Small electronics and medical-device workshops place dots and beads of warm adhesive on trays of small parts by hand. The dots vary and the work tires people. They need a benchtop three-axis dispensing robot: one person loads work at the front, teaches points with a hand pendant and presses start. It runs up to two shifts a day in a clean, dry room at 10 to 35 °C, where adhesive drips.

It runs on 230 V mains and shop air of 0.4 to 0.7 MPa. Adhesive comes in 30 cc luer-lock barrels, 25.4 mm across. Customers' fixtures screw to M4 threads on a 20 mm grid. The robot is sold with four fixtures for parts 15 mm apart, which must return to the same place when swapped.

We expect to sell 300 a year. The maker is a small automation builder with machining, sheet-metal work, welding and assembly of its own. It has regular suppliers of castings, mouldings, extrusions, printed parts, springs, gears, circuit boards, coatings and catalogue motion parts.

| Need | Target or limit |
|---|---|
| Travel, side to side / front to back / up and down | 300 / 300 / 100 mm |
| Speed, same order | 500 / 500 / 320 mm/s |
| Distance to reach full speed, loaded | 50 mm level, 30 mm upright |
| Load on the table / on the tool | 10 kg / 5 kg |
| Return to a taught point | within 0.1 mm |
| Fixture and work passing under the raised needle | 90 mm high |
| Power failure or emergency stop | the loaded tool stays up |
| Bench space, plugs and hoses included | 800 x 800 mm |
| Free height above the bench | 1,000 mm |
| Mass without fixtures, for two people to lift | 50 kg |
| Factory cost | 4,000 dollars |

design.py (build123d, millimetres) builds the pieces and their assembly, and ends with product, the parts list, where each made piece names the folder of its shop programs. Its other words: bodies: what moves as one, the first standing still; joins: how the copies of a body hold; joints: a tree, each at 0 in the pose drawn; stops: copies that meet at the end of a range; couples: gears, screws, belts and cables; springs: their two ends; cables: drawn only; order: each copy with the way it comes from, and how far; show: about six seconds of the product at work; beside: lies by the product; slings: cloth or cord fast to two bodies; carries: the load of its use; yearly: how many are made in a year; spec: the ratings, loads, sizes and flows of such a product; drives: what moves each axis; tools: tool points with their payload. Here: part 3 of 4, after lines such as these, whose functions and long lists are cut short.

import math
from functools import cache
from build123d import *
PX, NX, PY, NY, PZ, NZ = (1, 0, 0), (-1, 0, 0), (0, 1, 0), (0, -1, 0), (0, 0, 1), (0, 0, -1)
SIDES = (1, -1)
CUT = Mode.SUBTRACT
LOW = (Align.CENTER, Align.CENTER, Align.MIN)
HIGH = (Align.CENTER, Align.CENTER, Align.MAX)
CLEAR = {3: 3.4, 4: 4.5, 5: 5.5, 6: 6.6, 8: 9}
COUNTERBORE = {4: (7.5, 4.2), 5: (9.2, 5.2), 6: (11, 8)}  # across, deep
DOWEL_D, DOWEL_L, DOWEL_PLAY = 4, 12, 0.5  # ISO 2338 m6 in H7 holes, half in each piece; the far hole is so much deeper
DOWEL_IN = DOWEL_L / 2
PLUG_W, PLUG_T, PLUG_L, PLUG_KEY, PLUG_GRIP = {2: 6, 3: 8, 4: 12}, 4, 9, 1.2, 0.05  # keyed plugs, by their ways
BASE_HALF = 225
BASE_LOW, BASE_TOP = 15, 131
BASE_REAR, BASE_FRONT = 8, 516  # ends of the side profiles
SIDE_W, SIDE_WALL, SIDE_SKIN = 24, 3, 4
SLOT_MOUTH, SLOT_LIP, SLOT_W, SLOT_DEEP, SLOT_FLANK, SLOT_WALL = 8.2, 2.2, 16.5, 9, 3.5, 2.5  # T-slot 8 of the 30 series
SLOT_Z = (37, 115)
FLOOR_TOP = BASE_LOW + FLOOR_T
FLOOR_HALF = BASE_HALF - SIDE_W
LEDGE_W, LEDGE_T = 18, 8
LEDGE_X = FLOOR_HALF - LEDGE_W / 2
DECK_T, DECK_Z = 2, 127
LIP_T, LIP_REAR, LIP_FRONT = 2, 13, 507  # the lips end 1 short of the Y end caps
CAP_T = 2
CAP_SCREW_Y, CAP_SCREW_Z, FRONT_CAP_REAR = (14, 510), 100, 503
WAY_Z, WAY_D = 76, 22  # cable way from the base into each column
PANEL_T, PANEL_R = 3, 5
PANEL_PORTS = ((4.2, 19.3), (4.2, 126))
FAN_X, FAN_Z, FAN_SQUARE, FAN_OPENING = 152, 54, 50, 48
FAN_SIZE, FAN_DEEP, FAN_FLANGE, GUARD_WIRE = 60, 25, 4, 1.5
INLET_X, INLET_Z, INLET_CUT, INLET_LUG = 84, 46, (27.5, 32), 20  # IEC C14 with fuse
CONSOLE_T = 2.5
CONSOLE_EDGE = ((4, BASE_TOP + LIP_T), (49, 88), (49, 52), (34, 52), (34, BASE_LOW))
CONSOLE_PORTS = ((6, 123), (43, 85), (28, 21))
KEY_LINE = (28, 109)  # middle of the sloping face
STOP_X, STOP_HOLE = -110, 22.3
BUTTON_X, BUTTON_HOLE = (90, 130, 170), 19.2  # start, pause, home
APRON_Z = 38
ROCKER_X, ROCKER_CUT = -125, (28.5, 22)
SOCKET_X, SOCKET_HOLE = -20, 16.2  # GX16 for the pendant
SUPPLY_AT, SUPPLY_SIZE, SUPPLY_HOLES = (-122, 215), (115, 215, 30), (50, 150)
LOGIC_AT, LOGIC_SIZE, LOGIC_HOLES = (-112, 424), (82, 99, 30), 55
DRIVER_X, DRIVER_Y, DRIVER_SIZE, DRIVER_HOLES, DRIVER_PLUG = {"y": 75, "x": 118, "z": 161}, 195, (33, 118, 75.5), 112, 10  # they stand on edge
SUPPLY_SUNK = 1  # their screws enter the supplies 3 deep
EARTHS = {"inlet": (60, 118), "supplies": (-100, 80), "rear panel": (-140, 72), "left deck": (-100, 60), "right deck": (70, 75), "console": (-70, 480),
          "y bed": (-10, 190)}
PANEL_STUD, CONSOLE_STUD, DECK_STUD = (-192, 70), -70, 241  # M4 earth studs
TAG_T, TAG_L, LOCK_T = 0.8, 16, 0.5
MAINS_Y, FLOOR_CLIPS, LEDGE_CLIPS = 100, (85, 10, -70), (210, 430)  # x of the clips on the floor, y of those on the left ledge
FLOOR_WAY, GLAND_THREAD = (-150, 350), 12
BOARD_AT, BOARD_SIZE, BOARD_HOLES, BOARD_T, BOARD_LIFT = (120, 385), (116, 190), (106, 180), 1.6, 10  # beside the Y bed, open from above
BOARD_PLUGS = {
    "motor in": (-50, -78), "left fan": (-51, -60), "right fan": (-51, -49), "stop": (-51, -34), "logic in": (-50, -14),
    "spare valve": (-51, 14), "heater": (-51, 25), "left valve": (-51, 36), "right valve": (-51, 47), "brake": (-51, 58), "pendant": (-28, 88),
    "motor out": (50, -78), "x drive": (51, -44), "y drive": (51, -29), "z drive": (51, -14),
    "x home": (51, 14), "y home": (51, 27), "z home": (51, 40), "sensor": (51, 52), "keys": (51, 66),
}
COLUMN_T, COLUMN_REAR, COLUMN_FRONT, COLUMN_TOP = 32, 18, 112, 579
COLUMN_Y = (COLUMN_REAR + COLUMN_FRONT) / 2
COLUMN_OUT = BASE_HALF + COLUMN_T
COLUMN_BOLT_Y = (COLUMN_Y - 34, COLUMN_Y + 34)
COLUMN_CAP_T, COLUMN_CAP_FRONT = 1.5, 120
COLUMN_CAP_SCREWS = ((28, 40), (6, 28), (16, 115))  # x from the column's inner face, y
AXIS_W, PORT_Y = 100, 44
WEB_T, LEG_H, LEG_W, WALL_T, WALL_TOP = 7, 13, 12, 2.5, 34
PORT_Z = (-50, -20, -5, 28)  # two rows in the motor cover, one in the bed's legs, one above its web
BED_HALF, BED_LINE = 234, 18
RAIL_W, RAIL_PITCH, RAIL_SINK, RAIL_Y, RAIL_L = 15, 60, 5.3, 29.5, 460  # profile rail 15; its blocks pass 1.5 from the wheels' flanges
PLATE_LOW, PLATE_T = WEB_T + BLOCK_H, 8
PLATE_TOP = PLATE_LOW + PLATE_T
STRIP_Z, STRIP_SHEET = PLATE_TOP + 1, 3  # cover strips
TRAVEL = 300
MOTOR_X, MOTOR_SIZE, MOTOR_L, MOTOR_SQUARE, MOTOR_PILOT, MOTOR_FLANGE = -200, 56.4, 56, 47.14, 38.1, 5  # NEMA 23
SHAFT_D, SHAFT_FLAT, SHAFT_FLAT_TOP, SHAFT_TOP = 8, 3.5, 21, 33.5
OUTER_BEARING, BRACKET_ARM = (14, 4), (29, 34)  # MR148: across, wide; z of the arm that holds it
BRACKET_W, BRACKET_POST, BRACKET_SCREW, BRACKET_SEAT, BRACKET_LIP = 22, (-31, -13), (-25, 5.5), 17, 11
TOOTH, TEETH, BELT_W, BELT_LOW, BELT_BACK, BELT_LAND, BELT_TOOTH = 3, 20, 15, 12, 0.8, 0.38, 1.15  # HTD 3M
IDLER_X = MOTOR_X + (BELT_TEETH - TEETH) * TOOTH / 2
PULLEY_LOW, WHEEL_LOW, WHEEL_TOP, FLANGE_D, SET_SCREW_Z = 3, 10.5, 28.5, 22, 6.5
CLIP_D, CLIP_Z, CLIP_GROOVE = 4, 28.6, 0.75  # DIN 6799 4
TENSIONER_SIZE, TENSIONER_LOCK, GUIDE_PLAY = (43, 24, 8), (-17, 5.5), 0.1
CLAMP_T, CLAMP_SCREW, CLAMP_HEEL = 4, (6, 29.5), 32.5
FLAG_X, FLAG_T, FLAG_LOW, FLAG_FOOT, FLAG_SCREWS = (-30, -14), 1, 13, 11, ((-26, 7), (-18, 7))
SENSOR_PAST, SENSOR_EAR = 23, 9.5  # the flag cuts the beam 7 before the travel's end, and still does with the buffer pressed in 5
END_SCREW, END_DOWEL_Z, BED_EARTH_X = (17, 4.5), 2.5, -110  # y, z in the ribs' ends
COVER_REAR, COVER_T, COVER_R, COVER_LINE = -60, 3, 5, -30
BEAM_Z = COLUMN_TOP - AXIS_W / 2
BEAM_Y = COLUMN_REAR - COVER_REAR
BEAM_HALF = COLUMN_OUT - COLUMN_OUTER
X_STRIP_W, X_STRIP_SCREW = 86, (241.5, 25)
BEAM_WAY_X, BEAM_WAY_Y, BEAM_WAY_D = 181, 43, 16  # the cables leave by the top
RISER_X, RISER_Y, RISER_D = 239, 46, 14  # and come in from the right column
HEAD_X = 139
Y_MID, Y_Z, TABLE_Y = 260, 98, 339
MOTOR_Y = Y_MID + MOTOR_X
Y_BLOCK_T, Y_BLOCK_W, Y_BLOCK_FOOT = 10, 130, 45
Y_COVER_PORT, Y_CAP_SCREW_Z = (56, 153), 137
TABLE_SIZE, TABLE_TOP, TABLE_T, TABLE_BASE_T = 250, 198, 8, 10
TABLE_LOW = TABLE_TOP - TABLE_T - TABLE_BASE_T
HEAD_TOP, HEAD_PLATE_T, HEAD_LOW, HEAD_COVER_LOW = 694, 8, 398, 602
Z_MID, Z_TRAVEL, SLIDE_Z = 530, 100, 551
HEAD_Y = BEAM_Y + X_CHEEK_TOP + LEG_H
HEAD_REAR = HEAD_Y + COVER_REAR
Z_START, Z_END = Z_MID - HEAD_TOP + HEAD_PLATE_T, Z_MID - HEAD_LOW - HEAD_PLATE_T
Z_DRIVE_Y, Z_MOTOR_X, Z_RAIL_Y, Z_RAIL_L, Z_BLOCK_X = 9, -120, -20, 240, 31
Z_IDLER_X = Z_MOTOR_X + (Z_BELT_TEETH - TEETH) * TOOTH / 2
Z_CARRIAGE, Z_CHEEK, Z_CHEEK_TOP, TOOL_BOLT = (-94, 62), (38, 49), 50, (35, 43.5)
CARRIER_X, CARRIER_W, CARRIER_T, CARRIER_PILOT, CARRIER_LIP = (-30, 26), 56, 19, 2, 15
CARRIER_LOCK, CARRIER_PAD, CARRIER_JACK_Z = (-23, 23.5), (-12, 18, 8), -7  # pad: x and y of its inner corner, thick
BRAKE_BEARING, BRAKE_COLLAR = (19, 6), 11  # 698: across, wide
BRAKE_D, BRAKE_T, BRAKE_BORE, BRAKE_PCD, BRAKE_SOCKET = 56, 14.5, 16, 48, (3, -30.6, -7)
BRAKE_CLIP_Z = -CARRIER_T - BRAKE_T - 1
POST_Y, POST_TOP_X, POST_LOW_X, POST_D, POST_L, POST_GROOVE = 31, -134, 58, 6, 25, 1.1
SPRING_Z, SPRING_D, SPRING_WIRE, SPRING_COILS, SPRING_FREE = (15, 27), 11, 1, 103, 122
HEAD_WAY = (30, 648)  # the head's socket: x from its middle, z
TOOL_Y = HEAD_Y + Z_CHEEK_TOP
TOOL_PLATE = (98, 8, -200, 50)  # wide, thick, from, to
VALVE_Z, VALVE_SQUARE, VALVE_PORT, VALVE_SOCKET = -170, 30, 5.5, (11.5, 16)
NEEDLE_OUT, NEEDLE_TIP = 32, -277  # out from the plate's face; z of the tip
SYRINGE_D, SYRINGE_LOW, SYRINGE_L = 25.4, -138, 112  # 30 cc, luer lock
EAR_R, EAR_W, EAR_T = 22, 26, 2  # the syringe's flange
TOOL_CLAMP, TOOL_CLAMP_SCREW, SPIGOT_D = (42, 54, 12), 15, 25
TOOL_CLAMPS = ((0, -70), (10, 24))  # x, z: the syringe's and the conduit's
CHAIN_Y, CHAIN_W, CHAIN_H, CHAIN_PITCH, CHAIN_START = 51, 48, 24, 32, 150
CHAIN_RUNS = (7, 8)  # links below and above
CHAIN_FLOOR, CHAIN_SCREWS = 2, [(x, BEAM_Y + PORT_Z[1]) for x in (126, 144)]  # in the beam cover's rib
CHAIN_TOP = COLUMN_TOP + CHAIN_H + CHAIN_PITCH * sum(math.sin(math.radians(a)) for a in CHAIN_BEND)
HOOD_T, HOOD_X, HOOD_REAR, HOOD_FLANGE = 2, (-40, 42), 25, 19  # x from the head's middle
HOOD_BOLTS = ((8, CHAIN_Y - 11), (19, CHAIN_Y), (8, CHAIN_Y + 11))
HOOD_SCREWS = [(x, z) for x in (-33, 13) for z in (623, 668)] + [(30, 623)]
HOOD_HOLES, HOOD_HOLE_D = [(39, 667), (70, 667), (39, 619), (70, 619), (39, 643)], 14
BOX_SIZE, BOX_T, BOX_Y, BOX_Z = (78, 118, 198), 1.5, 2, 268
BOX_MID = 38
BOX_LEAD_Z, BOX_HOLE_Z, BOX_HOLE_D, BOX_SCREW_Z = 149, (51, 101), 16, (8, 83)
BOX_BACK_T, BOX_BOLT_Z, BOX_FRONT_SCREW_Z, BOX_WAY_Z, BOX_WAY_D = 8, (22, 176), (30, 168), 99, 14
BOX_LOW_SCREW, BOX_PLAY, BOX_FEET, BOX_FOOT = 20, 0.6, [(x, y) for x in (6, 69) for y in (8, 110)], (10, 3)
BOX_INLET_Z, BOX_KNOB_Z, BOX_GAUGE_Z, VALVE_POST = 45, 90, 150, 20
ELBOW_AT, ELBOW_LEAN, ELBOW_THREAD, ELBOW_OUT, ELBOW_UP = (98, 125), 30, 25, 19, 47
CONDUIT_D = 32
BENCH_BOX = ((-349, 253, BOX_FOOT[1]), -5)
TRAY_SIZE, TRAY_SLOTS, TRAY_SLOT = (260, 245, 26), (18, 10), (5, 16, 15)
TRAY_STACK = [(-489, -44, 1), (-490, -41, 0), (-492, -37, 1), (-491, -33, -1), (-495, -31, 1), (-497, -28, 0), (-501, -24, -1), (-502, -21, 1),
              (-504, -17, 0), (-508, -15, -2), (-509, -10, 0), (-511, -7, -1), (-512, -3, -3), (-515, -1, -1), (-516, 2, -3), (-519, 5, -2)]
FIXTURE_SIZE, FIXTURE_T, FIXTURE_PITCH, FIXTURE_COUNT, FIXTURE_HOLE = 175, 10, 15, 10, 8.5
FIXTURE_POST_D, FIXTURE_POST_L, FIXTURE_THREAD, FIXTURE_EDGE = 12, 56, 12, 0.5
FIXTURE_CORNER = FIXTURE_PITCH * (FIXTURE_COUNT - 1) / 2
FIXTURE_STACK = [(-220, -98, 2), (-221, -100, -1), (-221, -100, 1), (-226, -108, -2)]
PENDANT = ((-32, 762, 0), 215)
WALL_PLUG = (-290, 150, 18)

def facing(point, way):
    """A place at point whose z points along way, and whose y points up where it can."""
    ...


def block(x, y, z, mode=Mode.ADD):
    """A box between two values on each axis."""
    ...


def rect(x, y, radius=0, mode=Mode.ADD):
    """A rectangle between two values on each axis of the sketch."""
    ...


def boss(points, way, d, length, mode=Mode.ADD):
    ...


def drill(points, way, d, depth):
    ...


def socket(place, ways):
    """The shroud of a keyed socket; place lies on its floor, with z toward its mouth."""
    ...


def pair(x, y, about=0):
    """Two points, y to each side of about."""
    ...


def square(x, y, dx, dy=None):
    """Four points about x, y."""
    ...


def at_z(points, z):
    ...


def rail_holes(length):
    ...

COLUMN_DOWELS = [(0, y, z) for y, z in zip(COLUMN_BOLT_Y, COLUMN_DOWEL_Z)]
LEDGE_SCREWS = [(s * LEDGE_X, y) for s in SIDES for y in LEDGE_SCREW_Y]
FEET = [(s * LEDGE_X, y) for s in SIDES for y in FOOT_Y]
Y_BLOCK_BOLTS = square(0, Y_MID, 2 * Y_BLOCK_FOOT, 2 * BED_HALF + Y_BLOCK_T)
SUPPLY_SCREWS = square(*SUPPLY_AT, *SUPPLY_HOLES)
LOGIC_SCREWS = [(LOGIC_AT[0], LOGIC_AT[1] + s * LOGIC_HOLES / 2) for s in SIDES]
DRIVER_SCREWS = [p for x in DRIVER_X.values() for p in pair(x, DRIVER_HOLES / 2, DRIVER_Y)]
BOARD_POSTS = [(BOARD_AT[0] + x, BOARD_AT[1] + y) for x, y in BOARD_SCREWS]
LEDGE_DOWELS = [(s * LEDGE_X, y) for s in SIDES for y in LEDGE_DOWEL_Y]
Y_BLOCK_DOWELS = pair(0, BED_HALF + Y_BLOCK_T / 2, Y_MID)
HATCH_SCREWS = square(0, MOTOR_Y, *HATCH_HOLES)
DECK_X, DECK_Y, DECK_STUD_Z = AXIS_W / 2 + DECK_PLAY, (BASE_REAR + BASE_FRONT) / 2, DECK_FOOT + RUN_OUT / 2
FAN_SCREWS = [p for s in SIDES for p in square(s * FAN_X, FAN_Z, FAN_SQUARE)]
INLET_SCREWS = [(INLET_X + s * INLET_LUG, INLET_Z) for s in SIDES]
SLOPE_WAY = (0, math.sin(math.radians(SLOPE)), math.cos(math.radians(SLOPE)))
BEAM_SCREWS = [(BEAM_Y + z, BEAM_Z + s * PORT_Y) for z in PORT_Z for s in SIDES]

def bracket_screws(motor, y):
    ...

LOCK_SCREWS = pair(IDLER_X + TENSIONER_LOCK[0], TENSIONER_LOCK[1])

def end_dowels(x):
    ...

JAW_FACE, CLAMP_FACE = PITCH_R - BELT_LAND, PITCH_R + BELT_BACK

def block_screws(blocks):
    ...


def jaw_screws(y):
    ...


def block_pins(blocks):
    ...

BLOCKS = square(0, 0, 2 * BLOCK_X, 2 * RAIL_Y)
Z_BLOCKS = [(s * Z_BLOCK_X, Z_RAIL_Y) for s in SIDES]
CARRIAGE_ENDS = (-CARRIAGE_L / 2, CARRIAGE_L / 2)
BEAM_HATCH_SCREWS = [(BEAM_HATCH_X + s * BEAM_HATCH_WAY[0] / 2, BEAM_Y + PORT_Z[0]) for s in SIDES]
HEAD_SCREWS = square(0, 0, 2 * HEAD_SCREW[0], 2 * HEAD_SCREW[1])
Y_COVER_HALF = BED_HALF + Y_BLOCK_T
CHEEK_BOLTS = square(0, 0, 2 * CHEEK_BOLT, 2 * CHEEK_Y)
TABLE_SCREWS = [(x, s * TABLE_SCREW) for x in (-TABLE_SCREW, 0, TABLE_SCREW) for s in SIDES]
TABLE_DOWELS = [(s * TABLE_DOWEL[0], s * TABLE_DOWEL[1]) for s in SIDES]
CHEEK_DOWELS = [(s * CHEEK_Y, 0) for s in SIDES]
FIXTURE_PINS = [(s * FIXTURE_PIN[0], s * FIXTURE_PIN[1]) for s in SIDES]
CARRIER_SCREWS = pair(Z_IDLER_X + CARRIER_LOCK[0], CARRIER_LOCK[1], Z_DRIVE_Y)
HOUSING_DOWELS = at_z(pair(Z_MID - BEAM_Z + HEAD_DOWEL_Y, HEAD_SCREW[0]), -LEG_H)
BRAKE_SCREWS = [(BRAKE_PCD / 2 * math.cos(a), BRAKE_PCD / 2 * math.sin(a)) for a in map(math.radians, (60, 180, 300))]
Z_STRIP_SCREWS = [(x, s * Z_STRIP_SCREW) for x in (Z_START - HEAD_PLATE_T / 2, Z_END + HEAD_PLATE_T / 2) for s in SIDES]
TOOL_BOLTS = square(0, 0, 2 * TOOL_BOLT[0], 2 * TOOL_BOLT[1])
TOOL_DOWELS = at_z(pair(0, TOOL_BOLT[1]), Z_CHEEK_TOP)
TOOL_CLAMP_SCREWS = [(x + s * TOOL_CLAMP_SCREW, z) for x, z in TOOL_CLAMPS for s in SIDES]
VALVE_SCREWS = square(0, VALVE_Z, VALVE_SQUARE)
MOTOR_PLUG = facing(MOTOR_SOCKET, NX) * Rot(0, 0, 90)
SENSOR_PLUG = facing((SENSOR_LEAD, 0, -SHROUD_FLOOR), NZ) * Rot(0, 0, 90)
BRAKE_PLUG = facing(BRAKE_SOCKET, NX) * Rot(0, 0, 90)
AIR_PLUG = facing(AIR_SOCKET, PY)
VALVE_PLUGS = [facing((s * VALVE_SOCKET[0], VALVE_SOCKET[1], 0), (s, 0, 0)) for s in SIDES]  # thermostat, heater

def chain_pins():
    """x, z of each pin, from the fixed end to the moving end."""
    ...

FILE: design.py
def make_conduit_elbow():
    """z = 0 bears on the box; the conduit leaves along +y."""
    with BuildPart() as elbow:
        Cylinder(ELBOW_THREAD / 2, 9, align=HIGH)
        Cylinder(16, ELBOW_OUT, align=LOW)
        with Locations((0, 0, ELBOW_OUT)):
            Sphere(17)
        boss([(0, 0, ELBOW_OUT)], PY, CONDUIT_D + 1, ELBOW_UP)
        boss([(0, ELBOW_UP - 12, ELBOW_OUT)], PY, CONDUIT_D + 5, 12)
        drill([(0, 0, -9)], PZ, 19, ELBOW_OUT + 16)
        drill([(0, ELBOW_UP, ELBOW_OUT)], NY, 19, ELBOW_UP)
    return elbow.part


def make_conduit_spigot():
    with BuildPart() as spigot:
        Cylinder(SPIGOT_D / 2, 16, align=HIGH)
        Cylinder(CONDUIT_D / 2 + 2.5, 22, align=LOW)
        drill([(0, 0, 22)], NZ, 19, 38)
    return spigot.part


def make_needle_valve():
    """y = 0 bears on the tool plate, z = 0 is the middle of its screws. Fluid comes in on top and air in front; thermostat and heater have a socket each."""
    with BuildPart() as valve:
        block((-20, 20), (0, 6), (-22, 22))
        block((-10, 10), (6, NEEDLE_OUT), (-22, 22))
        boss([(0, NEEDLE_OUT, -28)], PZ, 22, 50)
        boss([(0, NEEDLE_OUT, -68)], PZ, 14, 40)  # heated nozzle
        boss([(0, NEEDLE_OUT, -78)], PZ, 9, 10)
        boss([(0, NEEDLE_OUT, VALVE_PORT)], PY, 9, 20)
        for place in VALVE_PLUGS:
            socket(place, 2)
        drill([(0, NEEDLE_OUT, 22)], NZ, 9, 8)  # luer lock
        drill([(0, NEEDLE_OUT, -78)], PZ, 7, 6)
        drill([(0, NEEDLE_OUT, -78)], PZ, 2, 100)
        drill([(x, 0, z) for x, z in square(0, 0, VALVE_SQUARE)], PY, CLEAR[4], 6)
    return valve.part


def make_needle():
    with BuildPart() as needle:
        Cylinder(0.6, 14, align=LOW)
        with Locations((0, 0, 14)):
            Cone(1.8, 3.5, 15, align=LOW)
        boss([(0, 0, 29)], PZ, 7, 6)
        drill([(0, 0, 0)], PZ, 0.84, 35)  # 18 G
        drill([(0, 0, 35)], NZ, 2, 18)
    return needle.part


def make_syringe():
    with BuildPart() as syringe:
        Cylinder(SYRINGE_D / 2, SYRINGE_L, align=LOW)
        Cone(4.5, SYRINGE_D / 2, 8, align=HIGH)
        boss([(0, 0, -8)], NZ, 9, 10)
        with BuildSketch(Plane.XY.offset(SYRINGE_L)):
            Circle(EAR_R)
            Rectangle(EAR_W, 2 * EAR_R, mode=Mode.INTERSECT)
        extrude(amount=-EAR_T)
        drill([(0, 0, SYRINGE_L)], NZ, SYRINGE_D - 2.4, SYRINGE_L)
        drill([(0, 0, 0)], NZ, 2, 18)
    return syringe.part


def make_syringe_adapter():
    """A quarter turn brings its two claws under the syringe's ears, against 200 N at 5 bar."""
    with BuildPart() as adapter:
        with BuildSketch(Plane.XY.offset(-EAR_T - 3)):
            Circle(EAR_R + 3.5)
            Rectangle(14, 3 * EAR_R, mode=Mode.INTERSECT)
        extrude(amount=EAR_T + 7)
        drill([(0, 0, 0)], NZ, 2 * EAR_R + 0.6, EAR_T + 0.05)
        drill([(0, 0, 0)], NZ, 2 * EAR_R - 10, EAR_T + 3)
        Cylinder(SYRINGE_D / 2 - 1.16, 10, align=HIGH)
        Cylinder(15, 13, align=LOW)
        boss([(0, 0, 8)], PY, 7, 22)
        drill([(0, 0, -10)], PZ, 3, 19)
        drill([(0, 22, 8)], NY, 2.5, 22)
    return adapter.part


def make_pendant():
    """The cable leaves at the origin; the display lies at +y."""
    with BuildPart() as pendant:
        with BuildSketch():
            rect((-47, 47), (0, 130), 8)
            rect((-56, 56), (110, 200), 8)
        extrude(amount=30)
        fillet(pendant.edges().group_by(Axis.Z)[-1], 3)
        block((-44, 44), (128, 188), (29, 30), CUT)
        with Locations((0, 62, 30)):
            with GridLocations(16, 16, 5, 6):
                Box(12, 12, 2)
        block((-22, 22), (-18, 0), (7, 23))
        block((-51, -46), (40, 80), (8, 22))  # enabling switch; the wider head shields it
    return pendant.part


def make_tray():
    (long, wide, high), (slot_w, slot_l, slot_deep) = TRAY_SIZE, TRAY_SLOT
    with BuildPart() as tray:
        Box(long, wide, high, align=LOW)
        with Locations((0, 0, high)):
            with GridLocations((long - 16) / TRAY_SLOTS[0], (wide - 15) / TRAY_SLOTS[1], *TRAY_SLOTS):
                Box(slot_w, slot_l, slot_deep, align=HIGH, mode=CUT)
    return tray.part


# Where each copy goes, in the order of assembly
# The screws of motors, pulleys, tensioners, fans and all that rides on a carriage are set with medium threadlocker.
# X: cover strip off, lock screws from the front, jack screw through the left column.  Y: cover drawn out forward and console off,
# lock screws from above, jack screw from the front.  Z: lock screws from behind, jack screw from below; its belt is changed with the head off.
# Dowels locate each joint from the table down to the bottom plate, and up again to the tool plate; the X axis lies against two faces of each column.
# Of each pair, one enters a reamed hole and the other a slot; under the Y axis the second is a diamond pin.
# The base is closed last, so every lead is plugged in the open. With the rear panel off and its earth stud undone, the right deck slides out

AT = {}  # piece: the places of its copies
BODIES = {name: [] for name in ("frame", "table", "head", "slide", "x rotor", "y rotor", "z rotor", "x idler", "y idler", "z idler")}
JOINS = []
TAGS = {}  # earth lead: the mouths of its tags
KIT = {}  # axis: the copies that its joints and couples name
BEAM = Plane((0, BEAM_Y, BEAM_Z), x_dir=PX, z_dir=PY).location
X_AXIS = Plane((0, BEAM_Y, BEAM_Z), x_dir=NX, z_dir=PY).location  # its motor lies at the right, where the cables come up
Y_AXIS = Plane((0, Y_MID, Y_Z), x_dir=PY, z_dir=PZ).location
Z_AXIS = Plane((HEAD_X, HEAD_Y, Z_MID), x_dir=NZ, z_dir=PY).location
HALF_TURN = Rot(0, 0, 180)


class Bench:
    """The steps of one sub-assembly. Places and ways count in its frame."""

    def __init__(self, name, frame=Location(), body="frame"):
        self.name, self.frame, self.body, self.steps = name, frame, body, []

    def way(self, way):
        return [round(v, 4) for v in (self.frame * Pos(*way)).position - self.frame.position]

    def copies(self, piece, places, body=None):
        known = AT.setdefault(piece, [])
        names = [f"{piece}-{len(known) + k + 1}" for k in range(len(places))]
        known += [self.frame * place for place in places]
        BODIES[body or self.body] += names
        return names

    def step(self, names, way=None, travel=0):
        self.steps.append({"put": names, "from": self.way(way), "travel": travel} if way else {"put": names})
        return names

    def put(self, piece, places=(Location(),), way=None, travel=60, body=None):
        return self.step(self.copies(piece, places, body), way, travel)

    def unit(self, pieces, place, way=None, travel=60, bodies=(None, None)):
        """The fixed and the moving part of a bought unit."""
        return self.step([self.copies(piece, [place], body)[0] for piece, body in zip(pieces, bodies)], way, travel)

    def screws(self, piece, points, way, body=None):
        """The heads face way."""
        return self.put(piece, [facing(p, way) for p in points], way, int(piece.split("x")[-1]) + 10, body)

    def bush(self, piece, point, way, panel, body=None):
        JOINS.append([*self.put(piece, [facing(point, way)], way, 20, body), panel, "snap"])

    def dowels(self, points, way, into, body=None, piece="Dowel", sunk=DOWEL_IN):
        """Driven into the face that looks toward way."""
        pins = self.put(piece, [facing(p, way) * Pos(0, 0, -sunk) for p in points], way, 20, body)
        JOINS.extend([pin, into, "press"] for pin in pins)

    def plug(self, ways, place, into, body=None):
        """Held by the grip of its contacts and its friction lock"""
        way = tuple((place * Pos(*PZ)).position - place.position)
        JOINS.append([*self.put(f"Plug {ways}-way", [place], way, 12, body), into, "press"])

    def earth(self, face, way, turn=0, through=0):
        """A ring tag on a toothed washer, under a screw of its own or, on a panel so thick, under the nut of a stud."""
        place = facing(face, way) * Rot(0, 0, turn)
        if through:
            self.screws("Button screw M4x8", [Vector(face) - Vector(way) * through], tuple(-Vector(way)))
        self.put("Lock washer", [place], way, 20)
        self.put("Earth tag", [place * Pos(0, 0, LOCK_T)], way, 20)
        self.put("Nut M4" if through else "Button screw M4x8", [place * Pos(0, 0, LOCK_T + TAG_T)], way, 20)
        return self.frame * place * Pos(TAG_L, 0, LOCK_T + 2.5)

    def mount(self, other, way, travel):
        self.steps.append({"group": other.name, "steps": other.steps})
        self.step(["@" + other.name], way, travel)


def placed(piece, shape):
    return [place * shape for place in AT[piece]]


def fit_rails(bench, rail, length, rows):
    bench.put(rail, [Pos(0, y, WEB_T) for y in rows], PZ)
    bench.screws("Cap screw M4x16", [(x, y, WEB_T + RAIL_W - RAIL_SINK) for x in rail_holes(length) for y in rows], PZ)


def fit_idler(bench, axis, x, y):
    """X and Y: a wheel on two bearings, on the tensioner's pin."""
    slider, wheel = Bench(axis + " tensioner", bench.frame * Pos(x, y, 0), bench.body), axis + " idler"
    JOINS.append([*slider.put("Tensioner"), *slider.put("Idler pin", way=PZ), "press"])
    bench.mount(slider, NZ, 60)
    bench.screws("Cap screw M4x14", at_z(LOCK_SCREWS, WEB_T), PZ)
    idler = Bench(axis + " idler wheel", slider.frame, bench.body)
    name, = idler.put("Idler", [Rot(0, 0, 180 / TEETH)], body=wheel)
    for z, way in ((WHEEL_LOW, NZ), (WHEEL_TOP - 5, PZ)):
        _, outer = idler.unit(("Bearing inner ring", "Bearing outer ring"), Pos(0, 0, z), way, 20, (None, wheel))
        JOINS.append([outer, name, "press"])
        if way == NZ:
            idler.put("Bearing spacer", [Pos(0, 0, z + 5)], PZ, 20)
    bench.mount(idler, PZ, 40)
    bench.put("E-clip", [Pos(x, y, CLIP_Z)], NX, 15)
    return name


def fit_brake(bench, axis, x, y):
    """Z: the lower pulley and the brake share a shaft in the carrier."""
    unit, wheel, wide = Bench("z brake", bench.frame * Pos(x, y, 0), bench.body), axis + " idler", BRAKE_BEARING[1]
    carrier, = unit.put("Brake carrier")
    for z in (-wide, -CARRIER_T):
        _, outer = unit.unit(("Brake bearing inner ring", "Brake bearing outer ring"), Pos(0, 0, z), NZ, 40, (wheel, None))
        JOINS.append([outer, carrier, "press"])
        if z == -wide:
            unit.put("Brake shaft", way=PZ, travel=45, body=wheel)
            unit.put("Brake spacer", [Pos(0, 0, wide - CARRIER_T)], NZ, 40, wheel)
    back = Pos(0, 0, -CARRIER_T)
    brake, _ = unit.unit(("Brake body", "Brake hub"), back, NZ, 30, (None, wheel))
    unit.screws("Button screw M3x20", at_z(BRAKE_SCREWS, -CARRIER_T - BRAKE_T), NZ)
    unit.put("Brake clip", [Pos(0, 0, BRAKE_CLIP_Z + 0.05)], NX, 15, wheel)
    name, = unit.put("Pulley", way=PZ, body=wheel)
    for way, seat in ((PX, SHAFT_FLAT), (PY, SHAFT_D / 2)):
        unit.screws("Set screw M4x4", [Vector(way) * (seat + 4) + (0, 0, SET_SCREW_Z)], way, wheel)
    unit.plug(2, back * BRAKE_PLUG, brake)
    bench.mount(unit, NZ, 60)
    bench.screws("Cap screw M4x14", at_z(CARRIER_SCREWS, -CARRIER_PAD[2]), NZ)
    return name

def fit_drive(bench, axis, motor_x, idler_x, travel, y, belt, leads, at, body):
    rotor, kit = axis + " rotor", KIT.setdefault(axis, {})
    motor = Bench(axis + " motor", bench.frame * Pos(motor_x, y, 0), bench.body)
    kit["motor"] = motor.step(motor.copies("Motor", [Rot(0, 0, leads)]) + motor.copies("Motor shaft", [Location()], rotor))
    kit["pulley"], = motor.put("Pulley", way=PZ, body=rotor)
    for way in (PX, PY):
        motor.screws("Set screw M4x4", [Vector(way) * (SHAFT_FLAT + 4) + (0, 0, SET_SCREW_Z)], way, rotor)
    bench.mount(motor, NZ, 60)
    bench.screws("Cap screw M4x10", at_z(square(motor_x, y, MOTOR_SQUARE), -MOTOR_FLANGE), NZ)
    bench.plug(4, Pos(motor_x, y, 0) * Rot(0, 0, leads) * MOTOR_PLUG, kit["motor"][0])
    kit["idler"] = (fit_brake if axis == "z" else fit_idler)(bench, axis, idler_x, y)

    loop, clamp = Bench(axis + " belt", bench.frame, bench.body), Pos(at, y, 0)  # the clamp is shut on the belt in plain view, on the bench
    kit["belt"], = loop.put(belt, [Pos(motor_x, y, 0)])
    kit["jaw"], = loop.put("Belt jaw", [clamp], PZ, 30, body)
    loop.put("Clamp plate", [clamp], PY, 20, body)
    loop.screws("Sunk screw M3x12", [(at + s * CLAMP_SCREW[0], y + CLAMP_FACE + CLAMP_T, CLAMP_SCREW[1]) for s in SIDES], PY, body)
    bench.mount(loop, PZ, 40)  # the endless belt is looped over both wheels, with the tensioner slack

    outer = Bench(axis + " outer bearing", motor.frame, bench.body)
    bracket, = outer.put("Bearing bracket")
    _, ring = outer.unit(("Shaft bearing inner ring", "Shaft bearing outer ring"), Pos(0, 0, BRACKET_ARM[0]), NZ, 30, (rotor, None))
    JOINS.append([ring, bracket, "press"])
    bench.mount(outer, PZ, 40)
    bench.screws("Cap screw M4x16", at_z(bracket_screws(motor_x, y), BRACKET_SEAT), PZ)
    kit["hubs"] = [list((bench.frame * Pos(x, y, 0)).position) for x in (motor_x, idler_x)]
    kit["shaft"] = bench.way(PZ)

    sensor = -travel / 2 - SENSOR_PAST
    place = Pos(sensor, y, WEB_T)
    bench.plug(3, place * SENSOR_PLUG, *bench.put("Home sensor", [place], PZ))
    bench.screws("Button screw M3x8", at_z(pair(sensor, SENSOR_EAR, y), WEB_T + 2), PZ)


def carriage(bench, axis, piece, at, y, blocks, ends, body):
    car, kit = Bench(axis + " carriage", bench.frame * Pos(at, 0, 0), body), KIT[axis]
    car.dowels(block_pins(blocks), NZ, *car.put(piece), sunk=PLATE_T)
    car.put("Home flag", [Pos(0, y, 0)], NZ)
    car.screws("Button screw M3x8", [(u, y + v, PLATE_LOW - FLAG_T) for u, v in FLAG_SCREWS], NZ)
    kit["buffers"] = [car.put("Buffer", [facing((x, 0, PLATE_LOW + PLATE_T / 2), way)], way, 20)[0] for x, way in zip(ends, (NX, PX))]
    return car


def fit_carriage(bench, car, blocks, at, y):
    bench.mount(car, PZ, 60)
    for piece, points in (("Cap screw M4x8", block_screws(blocks)), ("Cap screw M4x12", jaw_screws(y))):
        bench.screws(piece, [(at + u, v, PLATE_TOP - COUNTERBORE[4][1]) for u, v in points], PZ, car.body)


def long_axis(axis, frame, at, body, leads, end, thick, web_screw, jack):
    bench = Bench(axis + " axis", frame)
    bed, = bench.put("Axis bed")
    fit_rails(bench, "Rail", RAIL_L, (RAIL_Y, -RAIL_Y))
    bench.put("Guide block", [Pos(at + x, y, WEB_T) for x, y in BLOCKS], PX, RAIL_L, body)
    fit_drive(bench, axis, MOTOR_X, IDLER_X, TRAVEL, 0, "Belt", leads, at, body)
    fit_carriage(bench, carriage(bench, axis, axis.upper() + " carriage", at, 0, BLOCKS, CARRIAGE_ENDS, body), BLOCKS, at, 0)
    seat, KIT[axis]["ends"] = BED_HALF + thick - COUNTERBORE[4][1], []
    for s, turn in ((-1, HALF_TURN), (1, Location())):
        bench.dowels(end_dowels(s * BED_HALF), (s, 0, 0), bed)
        KIT[axis]["ends"] += bench.put(end, [turn * Pos(BED_HALF, 0, 0)], (s, 0, 0))
        bench.screws(web_screw, [(s * seat, j * END_SCREW[0], END_SCREW[1]) for j in SIDES], (s, 0, 0))
        if axis == "y":
            bench.screws(web_screw, [(s * seat, j * PORT_Y, PORT_Z[2]) for j in SIDES], (s, 0, 0))
    bench.screws(jack, [(seat, 0, -TENSIONER_SIZE[2] / 2)], PX)
    if axis == "y":
        TAGS["y bed"].append(bench.earth((BED_EARTH_X, 0, 0), NZ))
    return bench


HEAD_SOCKET = facing((Z_MID - HEAD_WAY[1], -HEAD_WAY[0], COVER_REAR + COVER_T), NZ)


def z_unit():
    bench, at, sunk = Bench("z axis", Z_AXIS, "head"), Z_MID - SLIDE_Z, HEAD_PLATE_T - COUNTERBORE[4][1]
    bench.put("Z housing")
    fit_rails(bench, "Z rail", Z_RAIL_L, (Z_RAIL_Y,))
    fit_drive(bench, "z", Z_MOTOR_X, Z_IDLER_X, Z_TRAVEL, Z_DRIVE_Y, "Z belt", 0, at, "slide")
    bench.put("Z guide block", [Pos(at + x, y, WEB_T) for x, y in Z_BLOCKS], PX, Z_RAIL_L, "slide")
    bench.put("Spring post", [Pos(POST_TOP_X, POST_Y, WEB_T)], PZ)
    bench.put("Z spring", [facing((POST_TOP_X + POST_D / 2, POST_Y, z), PX) for z in SPRING_Z], PZ)
    car = carriage(bench, "z", "Z carriage", at, Z_DRIVE_Y, Z_BLOCKS, Z_CARRIAGE, "slide")
    car.put("Spring post", [facing((POST_LOW_X, POST_Y, PLATE_LOW), NZ)], NZ)
    car.dowels(TOOL_DOWELS, PZ, "Z carriage-1")
    fit_carriage(bench, car, Z_BLOCKS, at, Z_DRIVE_Y)
    cover = Bench("head cover", Z_AXIS, "head")
    cover.put("Head cover")
    cover.put("Head socket", [HEAD_SOCKET], PZ, 60)
    cover.put("Socket nut", [HEAD_SOCKET * Pos(0, 0, COVER_T)], NZ, 30)
    bench.mount(cover, NZ, 60)
    top = bench.put("Head top plate", [Plane((Z_START, 0, 0), x_dir=NY, z_dir=NX).location], NX)
    bench.screws("Cap screw M4x12", [(Z_START - sunk, s * PORT_Y, z) for s in SIDES for z in PORT_Z], NX)
    KIT["z"]["ends"] = top + bench.put("Head bottom plate", [facing((Z_END, 0, 0), PX)], PX)
    bench.screws("Cap screw M4x12", [(Z_END + sunk, s * PORT_Y, z) for s in SIDES for z in PORT_Z[2:]], PX)
    bench.screws("Cap screw M4x16", [(Z_END + sunk, Z_DRIVE_Y, CARRIER_JACK_Z)], PX)
    bench.put("Z cover", [Pos(0, 0, STRIP_Z)], PZ)
    bench.screws("Button screw M3x8", at_z(Z_STRIP_SCREWS, STRIP_Z + STRIP_SHEET), PZ)
    return bench


def fit_base(robot):
    floor, = robot.put("Bottom plate", [Pos(0, 0, BASE_LOW)])
    robot.dowels(at_z(LEDGE_DOWELS + Y_BLOCK_DOWELS[1:], FLOOR_TOP), PZ, floor)
    robot.dowels(at_z(Y_BLOCK_DOWELS[:1], FLOOR_TOP), PZ, floor, piece="Diamond pin")
    for s, piece in zip(SIDES, ("Right side profile", "Left side profile")):
        robot.bush("Way bush", (s * FLOOR_HALF, COLUMN_Y, WAY_Z), (-s, 0, 0), *robot.put(piece, [Pos(s * BASE_HALF, 0, 0)], PZ))
    robot.screws("Button screw M5x16", at_z(LEDGE_SCREWS, BASE_LOW), NZ)
    robot.put("Foot", [Pos(x, y, BASE_LOW) for x, y in FEET], NZ, 30)
    robot.put("Motor supply", [Pos(*SUPPLY_AT, FLOOR_TOP)], PZ, 130)
    robot.screws("Sunk screw M4x10", at_z(SUPPLY_SCREWS, BASE_LOW + SUPPLY_SUNK), NZ)
    robot.put("Logic supply", [Pos(*LOGIC_AT, FLOOR_TOP)], PZ, 130)
    robot.screws("Sunk screw M3x10", at_z(LOGIC_SCREWS, BASE_LOW + SUPPLY_SUNK), NZ)
    robot.put("Stepper driver", [Pos(x, DRIVER_Y, FLOOR_TOP) for x in DRIVER_X.values()], PZ, 130)
    robot.screws("Cap screw M4x8", at_z(DRIVER_SCREWS, FLOOR_TOP + 3), PZ)
    for name, point in EARTHS.items():
        TAGS[name] = [robot.earth((*point, FLOOR_TOP), PZ, 0 if point[0] > 0 else 180)]
    for places, under in (([Pos(x, MAINS_Y, FLOOR_TOP) for x in FLOOR_CLIPS], floor),
                          ([Pos(-LEDGE_X, y, FLOOR_TOP + LEDGE_T) * Rot(0, 0, 90) for y in LEDGE_CLIPS], "Left side profile-1")):
        JOINS.extend([clip, under, "glue"] for clip in robot.put("Wire clip", places, PZ, 130))
    robot.put("Board post", [Pos(x, y, FLOOR_TOP) for x, y in BOARD_POSTS], PZ, 130)
    robot.put("Controller board", [Pos(*BOARD_AT, FLOOR_TOP + BOARD_LIFT)], PZ, 130)
    robot.screws("Button screw M3x5", at_z(BOARD_POSTS, FLOOR_TOP + BOARD_LIFT + BOARD_T), PZ)
    robot.put("Floor gland", [Pos(*FLOOR_WAY, FLOOR_TOP)], PZ, 130)
    robot.mount(long_axis("y", Y_AXIS, TABLE_Y - Y_MID, "table", 180, "Y end block", Y_BLOCK_T, "Cap screw M4x16", "Cap screw M4x25"), PZ, 150)
    robot.screws("Button screw M5x16", at_z(Y_BLOCK_BOLTS, BASE_LOW), NZ)
    robot.put("Motor hatch", [Pos(0, MOTOR_Y, BASE_LOW - CAP_T)], NZ, 20)
    robot.screws("Button screw M4x8", at_z(HATCH_SCREWS, BASE_LOW - CAP_T), NZ)
    for piece, points, way in (("Slot nut M6", [(y, z) for y in COLUMN_BOLT_Y for z in SLOT_Z], NY),
                               ("Slot nut M4", [(CAP_SCREW_Y[0], SLOT_Z[0])], NY), ("Slot nut M4", [(CAP_SCREW_Y[1], SLOT_Z[0])], PY)):
        robot.put(piece, [facing((s * (BASE_HALF - SLOT_LIP), y, z), (s, 0, 0)) for s in SIDES for y, z in points], way, 130)


INLET_AT = facing((INLET_X, 0, INLET_Z), NY)


def rear_panel():
    bench = Bench("rear panel")
    bench.put("Rear panel")
    for s in SIDES:
        bench.unit(("Fan frame", "Fan rotor"), facing((s * FAN_X, PANEL_T, FAN_Z), PY), PY)
    bench.put("Fan guard", [facing((s * FAN_X, 0, FAN_Z), NY) for s in SIDES], NY)
    for s in SIDES:
        bench.put("Nut M4", [facing((j * FAN_X + s * FAN_SQUARE / 2, PANEL_T + FAN_FLANGE, FAN_Z + k * FAN_SQUARE / 2), PY) for j in SIDES for k in SIDES], (s, 0, 0), 20)
    bench.screws("Button screw M4x12", [(x, -GUARD_WIRE, z) for x, z in FAN_SCREWS], NY)
    inlet, = bench.put("Mains inlet", [INLET_AT], NY)
    bench.screws("Sunk screw M3x6", [(x, -3, z) for x, z in INLET_SCREWS], NY)
    JOINS.append([*bench.put("Inlet boot", [INLET_AT], PY, 40), inlet, "press"])
    TAGS["rear panel"].append(bench.earth((PANEL_STUD[0], PANEL_T, PANEL_STUD[1]), PY, 90, PANEL_T))
    return bench


APRON_Y = BASE_FRONT + CONSOLE_EDGE[4][0]
SOCKET_AT = facing((SOCKET_X, APRON_Y - CONSOLE_T, APRON_Z), PY)


def key_at(x):
    return facing((x, BASE_FRONT + KEY_LINE[0], KEY_LINE[1]), SLOPE_WAY)


def console():
    bench, inward = Bench("console"), tuple(-Vector(SLOPE_WAY))
    panel, = bench.put("Console", [Pos(0, BASE_FRONT, 0)])
    bench.unit(("Stop body", "Stop head"), key_at(STOP_X), SLOPE_WAY)
    bench.put("Stop nut", [key_at(STOP_X) * Pos(0, 0, -CONSOLE_T - 6)], inward, 20)
    bench.put("Stop contacts", [key_at(STOP_X)], inward, 20)
    for x in BUTTON_X:
        bench.unit(("Button body", "Button cap"), key_at(x), SLOPE_WAY)
    bench.put("Button nut", [key_at(x) * Pos(0, 0, -CONSOLE_T - 3) for x in BUTTON_X], inward, 40)
    housing, _ = bench.unit(("Switch housing", "Switch rocker"), facing((ROCKER_X, APRON_Y, APRON_Z), PY), PY)
    JOINS.append([housing, panel, "snap"])
    bench.put("Round socket", [SOCKET_AT], NY, 30)
    bench.put("Socket nut", [SOCKET_AT * Pos(0, 0, CONSOLE_T)], PY, 30)
    TAGS["console"].append(bench.earth((CONSOLE_STUD, APRON_Y - CONSOLE_T, APRON_Z), NY, 0, CONSOLE_T))
    return bench


def close_base(robot):
    for s, name, turn in zip(SIDES, ("right deck", "left deck"), (0, 180)):
        deck = Bench(name)
        deck.put("Deck", [Pos(s * DECK_X, DECK_Y, 0) * Rot(0, 0, turn)])
        TAGS[name].append(deck.earth((s * (DECK_X + DECK_T), DECK_Y - DECK_STUD, DECK_STUD_Z), (s, 0, 0), turn, DECK_T))
        robot.mount(deck, NY, 540)
    for s in SIDES:
        side = ("Right" if s > 0 else "Left") + " side profile-1"
        strips = robot.put("Side strip", [facing((s * BASE_HALF, (COLUMN_FRONT + FRONT_CAP_REAR) / 2, z), (s, 0, 0)) for z in SLOT_Z], (s, 0, 0), 20)
        strips = strips + robot.put("Top strip", [Pos(s * (BASE_HALF - SIDE_W / 2), (LIP_REAR + LIP_FRONT) / 2, BASE_TOP) * Rot(0, 0, 90)], PZ, 20)
        JOINS.extend([strip, side, "snap"] for strip in strips)
    robot.mount(rear_panel(), NY, 60)
    robot.mount(console(), PY, 70)
    for s in SIDES:
        x, out, face = s * (BASE_HALF + CAP_T / 2) - CAP_T / 2, (s, 0, 0), s * (BASE_HALF + CAP_T)
        robot.put("Rear cap", [facing((x, 0, 0), PX)], out)
        robot.put("Front cap", [facing((x, BASE_FRONT, 0), PX)], out)
        robot.screws("Button screw M3x8", [(face, y, z) for y, z in PANEL_PORTS], out)
        robot.screws("Button screw M4x8", [(face, y, z) for y in CAP_SCREW_Y for z in (SLOT_Z[0], CAP_SCREW_Z)] + [(face, BASE_FRONT + y, z) for y, z in CONSOLE_PORTS], out)


def fit_table(robot):
    for s in SIDES:
        robot.put("Y end cap", [facing((0, Y_MID + s * Y_COVER_HALF, 0), (0, s, 0))], PZ)
        robot.screws("Button screw M4x8", [(j * PORT_Y, Y_MID + s * (Y_COVER_HALF + CAP_T), Y_CAP_SCREW_Z) for j in SIDES], (0, s, 0))
    robot.put("Y cover", [Pos(0, Y_MID, 0) * Rot(0, 0, 90)], PZ)
    for s in SIDES:
        robot.screws("Button screw M3x8", [(j * Y_COVER_PORT[0], Y_MID + s * (Y_COVER_HALF + CAP_T), Y_COVER_PORT[1]) for j in SIDES], (0, s, 0))
    robot.dowels([(x, TABLE_Y + y, Y_Z + PLATE_TOP) for x, y in CHEEK_DOWELS], PZ, "Y carriage-1", "table")
    for x, y in CHEEK_DOWELS:
        cheek, = robot.put("Table cheek", [Pos(x, TABLE_Y + y, Y_Z + PLATE_TOP) * Rot(0, 0, 90)], PZ, body="table")
        robot.dowels([(x, TABLE_Y + y, TABLE_LOW)], PZ, cheek, "table")
    table, joint = Pos(0, TABLE_Y, 0), TABLE_LOW + TABLE_BASE_T
    robot.put("Table base", [table * Pos(0, 0, TABLE_LOW)], PZ, body="table")
    robot.screws("Cap screw M5x50", [(y, TABLE_Y + x, joint - COUNTERBORE[5][1]) for x, y in CHEEK_BOLTS], PZ, "table")
    robot.put("Dowel", [table * Pos(x, y, joint - 7) for x, y in TABLE_DOWELS], PZ, 30, "table")
    robot.put("Table top", [table * Pos(0, 0, joint)], PZ, body="table")
    robot.screws("Button screw M6x16", [(x, TABLE_Y + y, TABLE_TOP) for x, y in TABLE_SCREWS], PZ, "table")
    robot.dowels([(x, TABLE_Y + y, TABLE_TOP) for x, y in FIXTURE_PINS], PZ, "Table top-1", "table")


def fit_column(robot, s, piece):
    post = Bench(piece.lower(), Pos(s * BASE_HALF, 0, 0))
    post.dowels(COLUMN_DOWELS, (-s, 0, 0), *post.put(piece), sunk=DOWEL_L - SIDE_SKIN)
    robot.mount(post, (s, 0, 0), 60)
    robot.screws("Cap screw M6x30", [(s * (COLUMN_OUT - COUNTERBORE[6][1]), y, z) for y in COLUMN_BOLT_Y for z in SLOT_Z], (s, 0, 0))


def screw_beam(robot, s, *rows):
    for piece, points in rows:
        robot.screws(piece, [(s * (COLUMN_OUT - COUNTERBORE[4][1]), y, z) for y, z in points], (s, 0, 0))


def fit_bridge(robot):
    """Cover and bed are milled to length within 0.05. They are screwed to the right column, and the left one then closes on them from the side:
    nothing is pushed into a gap, and the columns' free 350 give the few tenths by which the base's width may differ."""
    in_cover, in_axis = [("Cap screw M4x12", BEAM_SCREWS[:4])], [("Cap screw M4x30", BEAM_SCREWS[4:6]), ("Cap screw M4x12", BEAM_SCREWS[6:])]
    fit_column(robot, 1, "Right column")
    cover = Bench("beam cover")
    shell, = cover.put("Beam cover", [BEAM])
    cover.bush("Cable bush", (BEAM_WAY_X, BEAM_WAY_Y, COLUMN_TOP), PZ, shell)
    cover.bush("Riser bush", (RISER_X, RISER_Y, COLUMN_TOP - AXIS_W + COVER_T), PZ, shell)
    robot.mount(cover, PZ, 120)
    screw_beam(robot, 1, *in_cover)
    robot.mount(long_axis("x", X_AXIS, -HEAD_X, "head", 0, "Beam end block", BEAM_HALF - BED_HALF, "Cap screw M4x20", "Cap screw M4x30"), PY, 100)
    screw_beam(robot, 1, *in_axis)
    fit_column(robot, -1, "Left column")
    screw_beam(robot, -1, *in_cover, *in_axis)
    robot.put("Column cap", [Pos(BASE_HALF, 0, COLUMN_TOP), Pos(-BASE_HALF, 0, COLUMN_TOP + COLUMN_CAP_T) * Rot(0, 180, 0)], PZ)
    robot.screws("Button screw M3x8", [(s * (BASE_HALF + x), y, COLUMN_TOP + COLUMN_CAP_T) for s in SIDES for x, y in COLUMN_CAP_SCREWS], PZ)
    robot.put("X cover", [BEAM * Pos(0, 0, STRIP_Z)], PY)
    robot.screws("Button screw M3x8", [(x, BEAM_Y + STRIP_Z + STRIP_SHEET, z) for x, z in square(0, BEAM_Z, 2 * X_STRIP_SCREW[0], 2 * X_STRIP_SCREW[1])], PY)


def fit_head(robot):
    robot.dowels([(Z_AXIS * Pos(*p)).position for p in HOUSING_DOWELS], PY, "X carriage-1", "head")
    robot.mount(z_unit(), PY, 120)
    robot.screws("Cap screw M5x30", [(HEAD_X + x, BEAM_Y + PLATE_LOW + COUNTERBORE[5][1], BEAM_Z + z) for x, z in HEAD_SCREWS], NY, "head")
    robot.put("Head plug", [Z_AXIS * HEAD_SOCKET], NY, 30, "head")
    hood, = robot.put("Junction box", [Pos(HEAD_X, 0, 0)], NY, 100, "head")
    robot.bush("Lead bush", (HEAD_X + HOOD_X[1], *HOOD_HOLES[0]), PX, hood, "head")
    robot.screws("Button screw M3x5", [(HEAD_X + x, HEAD_REAR - HOOD_T, z) for x, z in HOOD_SCREWS], NY, "head")
    robot.put("Cable chain", [Pos(0, CHAIN_Y, 0)])
    robot.steps[-1]["in_place"] = "opened"  # laid in link by link, with the cables tied to both end links
    robot.screws("Button screw M4x8", at_z(CHAIN_SCREWS, COLUMN_TOP + CHAIN_FLOOR), PZ)
    robot.screws("Button screw M3x12", [(HEAD_X + x, y, CHAIN_TOP - CHAIN_FLOOR) for x, y in HOOD_BOLTS], NZ, "head")
    robot.put("Nut M3", [Pos(HEAD_X + x, y, CHAIN_TOP + HOOD_T) for x, y in HOOD_BOLTS], PZ, 30, "head")
    under = COLUMN_TOP - AXIS_W - CAP_T
    robot.put("Beam hatch", [Pos(0, 0, under)], NZ, 20)
    robot.screws("Button screw M3x8", at_z(BEAM_HATCH_SCREWS, under), NZ)


TOOL = Pos(HEAD_X, TOOL_Y + TOOL_PLATE[1], SLIDE_Z)


def fit_tool(robot):
    tool = Bench("tool", TOOL, "slide")
    tool.put("Tool plate", [facing((0, 0, 0), NY)])
    for piece, (x, z) in zip(("Syringe clamp", "Tool clamp"), TOOL_CLAMPS):
        tool.put(piece, [Pos(x, 0, z)], PY)
    tool.screws("Cap screw M4x12", [(x, COUNTERBORE[4][1] - TOOL_PLATE[1], z) for x, z in TOOL_CLAMP_SCREWS], NY)
    robot.mount(tool, PY, 60)
    robot.screws("Cap screw M5x20", [(HEAD_X + y, TOOL_Y + TOOL_PLATE[1], SLIDE_Z + x) for x, y in TOOL_BOLTS], PY, "slide")
    tool.steps = robot.steps
    valve, = tool.put("Needle valve", [Pos(0, 0, VALVE_Z)], PY)
    tool.screws("Cap screw M4x12", [(x, 6, z) for x, z in VALVE_SCREWS], PY)
    for place in VALVE_PLUGS:
        tool.plug(2, Pos(0, 0, VALVE_Z) * place, valve)
    needle, = tool.put("Needle", [Pos(0, NEEDLE_OUT, NEEDLE_TIP)], NZ, 20)
    syringe, = tool.put("Syringe", [Pos(0, NEEDLE_OUT, SYRINGE_LOW)])
    tool.steps[-1]["path"] = [[0, 0, 10], [-50, 0, 0]]
    adapter, = tool.put("Syringe adapter", [Pos(0, NEEDLE_OUT, SYRINGE_LOW + SYRINGE_L)], PZ, 15)
    tool.steps[-1]["turn"] = {"at": list((TOOL * Pos(0, NEEDLE_OUT, 0)).position), "axis": list(PZ), "angle": 90}
    JOINS.extend([[needle, valve, "press"], [syringe, valve, "press"]])  # luer tapers, drawn tight by lock threads
    JOINS.append([adapter, syringe, "press"])  # the O-ring's grip keeps the bayonet from turning back
    tool.put("Conduit spigot", [Pos(TOOL_CLAMPS[1][0], NEEDLE_OUT, TOOL_CLAMPS[1][1] + TOOL_CLAMP[2] / 2)], PZ, 30)
    tool.screws("Thumb screw M4x12", [(x, NEEDLE_OUT + d / 2 + 12, z) for (x, z), d in zip(TOOL_CLAMPS, (SYRINGE_D, SPIGOT_D))], PY)


BOXES = {"right": Pos(COLUMN_OUT, BOX_Y, BOX_Z), "left": Pos(-COLUMN_OUT, BOX_Y, BOX_Z), "bench": Pos(*BENCH_BOX[0]) * Rot(0, 0, BENCH_BOX[1])}
ELBOW = facing((-BOX_SIZE[0], *ELBOW_AT), NX) * Rot(0, 0, ELBOW_LEAN)
BOX_SOCKET = facing((BOX_MID, BOX_T, BOX_LEAD_Z), NY)


def air_box(name):
    side, deep = -1 if name == "left" else 1, BOX_SIZE[1]
    box, mid, opening = Bench(name + " box", BOXES[name]), side * BOX_MID, (-side, 0, 0)
    shell, = box.put(name.capitalize() + " box shell")
    if name == "left":
        box.put("Conduit elbow", [ELBOW], NX, 30)
        box.put("Elbow nut", [ELBOW * Pos(0, 0, -BOX_T - 5)], PX, 90)
    box.put("Regulator", [Pos(mid, deep - BOX_T, 0)], NY, 40)
    box.put("Regulator nut", [facing((mid, deep, BOX_KNOB_Z), PY)], PY, 40)
    box.put("Gauge", [facing((mid, deep - BOX_T, BOX_GAUGE_Z), PY)], PY, 30)
    if name == "bench":
        box.put("Round socket", [BOX_SOCKET], PY, 30)
        box.put("Socket nut", [BOX_SOCKET * Pos(0, 0, BOX_T)], NY, 30)
        box.put("Round plug", [BOX_SOCKET], NY, 30)
    lead = (mid, 0, BOX_HOLE_Z[1] if name == "bench" else BOX_LEAD_Z)
    if name == "right":
        box.put("Sleeve grommet", [facing(lead, NY)], NY, 30)
    else:
        box.bush("Tube bush", lead, NY, shell)
    valve = Bench(name + " valve", box.frame * Pos(mid, BOX_T + VALVE_POST, 0))
    valve.plug(2, AIR_PLUG, *valve.put("Air valve"))
    valve.put("Valve post", [facing((0, 0, z), NY) for z in BOX_SCREW_Z], NY, 30)
    valve.screws("Cap screw M4x10", [(0, 4, z) for z in BOX_SCREW_Z], PY)
    box.mount(valve, opening, 70)
    box.screws("Button screw M4x8", [(mid, 0, z) for z in BOX_SCREW_Z], NY)
    return box


def fit_boxes(robot):
    for name, side in (("right", 1), ("left", -1), ("bench", 1)):
        stand, out = Bench(name, BOXES[name]), (side, 0, 0)
        stand.put("Box back", [facing((min(side, 0) * BOX_BACK_T, 0, 0), PX)], out)
        if name != "bench":
            stand.screws("Button screw M5x16", [(side * BOX_BACK_T, COLUMN_Y - BOX_Y, z) for z in BOX_BOLT_Z], out)
            stand.bush("Long bush", (side * BOX_BACK_T, COLUMN_Y - BOX_Y, BOX_WAY_Z), out, name.capitalize() + " column-1")
        stand.mount(air_box(name), out, 30)
        stand.screws("Button screw M3x8", [(side * BOX_BACK_T / 2, BOX_SIZE[1], z) for z in BOX_FRONT_SCREW_Z], PY)
        stand.screws("Button screw M3x8", [(side * BOX_BACK_T / 2, BOX_LOW_SCREW, 0)], NZ)
        if name == "bench":
            JOINS.extend([foot, "Bench box shell-1", "glue"] for foot in stand.put("Box foot", [Pos(x, y, 0) for x, y in BOX_FEET], NZ, 10))
            robot.mount(stand, PY, 250)
        else:
            robot.steps += stand.steps


FIXTURE_H = 2 * FIXTURE_T + FIXTURE_POST_L


def lay_out(robot):
    """What stands round the robot."""
    below = None
    for k, (x, y, turn) in enumerate(TRAY_STACK):
        tray, = robot.put("Tray", [Pos(x, y, k * TRAY_SIZE[2]) * Rot(0, 0, turn)], PZ, 600)
        JOINS.extend([[tray, below, "rests"]] if below else [])
        below = tray
    below, posts = None, square(0, 0, 2 * FIXTURE_CORNER)
    for k, (x, y, turn) in enumerate(FIXTURE_STACK):
        fixture = Bench(f"fixture {k + 1}", Pos(x, y, k * FIXTURE_H) * Rot(0, 0, turn))
        foot, = fixture.put("Fixture base")
        fixture.put("Fixture post", [Pos(u, v, FIXTURE_T) for u, v in posts], PZ)
        fixture.screws("Sunk screw M5x20", at_z(posts, 0), NZ)
        top, = fixture.put("Fixture plate", [Pos(0, 0, FIXTURE_H - FIXTURE_T)], PZ)
        fixture.screws("Sunk screw M5x20", at_z(posts, FIXTURE_H), PZ)
        robot.mount(fixture, NY, 250)
        JOINS.extend([[foot, below, "rests"]] if below else [])
        below = top
    robot.put("Round plug", [SOCKET_AT], PY, 30)
    robot.put("Pendant", [PENDANT_AT], PZ)
    JOINS.append([*robot.put("Cord connector", [INLET_AT], NY, 30), "Mains inlet-1", "press"])  # held by its contact springs
    robot.put("Wall plug", [WALL_PLUG_AT], PZ)


PENDANT_AT = Pos(*PENDANT[0]) * Rot(0, 0, PENDANT[1])
WALL_PLUG_AT = facing(WALL_PLUG, PY)
ROBOT = Bench("robot")
for stage in (fit_base, fit_table, fit_bridge, fit_head, fit_tool, fit_boxes, close_base, lay_out):
    stage(ROBOT)


# Cables and air lines

def laid(body, radius, *points):
    """Straight runs between the points, with round corners."""
    points = [Vector(p) for p in points]
    ways = [(b - a).normalized() for a, b in zip(points, points[1:])]
    stations = [(points[0], ways[0])]
    for corner, before, after in zip(points[1:], ways, ways[1:]):
        back = radius * math.tan(math.radians(before.get_angle(after)) / 2)
        stations += [(corner - before * back, before), (corner + after * back, after)]
    stations.append((points[-1], ways[-1]))
    apart = [station for station, last in zip(stations, [None] + stations) if not last or (station[0] - last[0]).length > 1]
    return [[body, [round(v, 2) for v in p], [round(v, 3) for v in way]] for p, way in apart]


def hung(before, after, **points):
    """A free curve through each body's points; before and after are the points beyond its ends."""
    bodies = [body for body, own in points.items() for _ in own]
    line = [Vector(p) for p in (before, *(p for own in points.values() for p in own), after)]
    return [[body, [round(v, 2) for v in b], [round(v, 3) for v in ((b - a).normalized() + (c - b).normalized()).normalized()]]
            for body, a, b, c in zip(bodies, line, line[1:], line[2:])]


def cable(d, finish, *stretches):
    return {"d": d, "finish": finish, "through": [station for stretch in stretches for station in stretch]}


def wire(d, finish, *points):
    return cable(d, finish, laid("frame", 3.5 * d, *points))


def on(place, x, y, z):
    return tuple((place * Pos(x, y, z)).position)

def plug(name, z, pin=0):
    x, y = BOARD_PLUGS[name]
    return [(BOARD_AT[0] + x, BOARD_AT[1] + y + 2.5 * pin, height) for height in (FLOOR_TOP + BOARD_LIFT + BOARD_T + 6, z)]


def terminal(at, size, count, k, z):
    x, y = at[0] + (k - (count - 1) / 2) * 9.5, at[1] + size[1] / 2 - 8
    return [(x, y, FLOOR_TOP + 19.5), (x, y, z)]


def motor_terminal(k, z):
    return terminal(SUPPLY_AT, SUPPLY_SIZE, 9, k, z)


def logic_terminal(k, z):
    return terminal(LOGIC_AT, LOGIC_SIZE, 5, k, z)


def driver_plug(axis, y, z=122.5):
    return [(DRIVER_X[axis], DRIVER_Y + y, height) for height in (FLOOR_TOP + DRIVER_SIZE[2] + DRIVER_PLUG, z)]


def into(place, lead=12):
    """The last straight of a lead, into the back of its plug."""
    return [on(place, 0, 0, PLUG_L + lead), on(place, 0, 0, PLUG_L)]


BLACK, GREY, CREAM, EARTH = "black rubber", "#9aa3b2 plastic", "#ebe6d4 plastic", "#8fb22a plastic"
LANES = {"x motor": (-2.2, -2.4), "z motor": (2.2, -2.4), "x home": (-3.4, 1.8), "z home": (3.4, 1.8), "brake": (0, 1), "sensor": (0, 4), "right valve": (0, 7.5)}
LANE_X, OVER_MOTOR = 183, 563  # past the drivers; over the X motor


def from_board(lane):
    """From the board along the right side."""
    (a, b), (x, y) = LANES[lane], BOARD_PLUGS[lane]
    return [*plug(lane, WAY_Z - a), (LANE_X + b, BOARD_AT[1] + y - 30, WAY_Z - a)]


def from_driver(axis):
    x = DRIVER_X[axis]
    return [*driver_plug(axis, -38), (x, 128, 122.5), (x, 98, WAY_Z - LANES[axis + " motor"][0])]


def riser(lane, source, top=OVER_MOTOR):
    """From the base through the right column into the beam."""
    a, b = LANES[lane]
    x, y, z = source[-1]
    return [*source, (x, COLUMN_Y + b, WAY_Z - a), (RISER_X + a, COLUMN_Y + b, WAY_Z - a), (RISER_X + a, COLUMN_Y + b, 200),
            (RISER_X + a, RISER_Y + b, 300), (RISER_X + a, RISER_Y + b, top)]


def to_head(lane, d, source, across, *end):
    """On through the beam's top and the chain."""
    (a, b), y, pins = LANES[lane], CHAIN_Y + across, chain_pins()
    out, bend_from, bend_to = BEAM_WAY_X + a, CHAIN_RUNS[0], -CHAIN_RUNS[1]
    fixed = laid("frame", 3.2 * d, *riser(lane, source), (out, BEAM_WAY_Y + b, OVER_MOTOR), (out, BEAM_WAY_Y + b, pins[0][1]),
                 (CHAIN_START - 10, y, pins[0][1]), (CHAIN_START - 30, y, pins[0][1]))
    loop = [(x, y, z) for x, z in pins[bend_from - 1:bend_to + 2]]
    return fixed, hung(loop[0], loop[-1], frame=loop[1:3], head=loop[3:-1]), laid("head", 3.2 * d, (HEAD_X - 60, y, pins[-1][1]), (HEAD_X - 30, y, pins[-1][1]), *end)


def to_head_plug(dx, dz):
    x, z = HEAD_X + HEAD_WAY[0] + dx, HEAD_WAY[1] + dz
    return [(HEAD_X + 2, 38 - dx, z), (x, 38 - dx, z), (x, HEAD_REAR + COVER_T - 40, z)]


def in_head(d, dx, dz, *points):
    """From the back of the head's socket."""
    return cable(d, BLACK, laid("head", 3.2 * d, (HEAD_X + HEAD_WAY[0] + dx, HEAD_REAR + COVER_T + 7.5, HEAD_WAY[1] + dz), *points))


def across_base(name, x):
    """From the board under the Y bed, toward the left column."""
    return [*plug(name, WAY_Z), (x, BOARD_AT[1] + BOARD_PLUGS[name][1] - 60, WAY_Z)]


def to_box(name, source, *end):
    s, b = (1, LANES[name][1]) if name in LANES else (-1, 3 if name == "heater" else -3)
    rise, z = s * (RISER_X - 1), BOX_Z + BOX_WAY_Z
    return [*source, (source[-1][0], COLUMN_Y + b, WAY_Z), (rise, COLUMN_Y + b, WAY_Z), (rise, COLUMN_Y + b / 3, z), (s * (COLUMN_OUT + 19), COLUMN_Y + b / 3, z), *end]


VALVE_Y = BOX_T + VALVE_POST
BOX_SIDES = (("right", 1), ("left", -1), ("bench", 1))
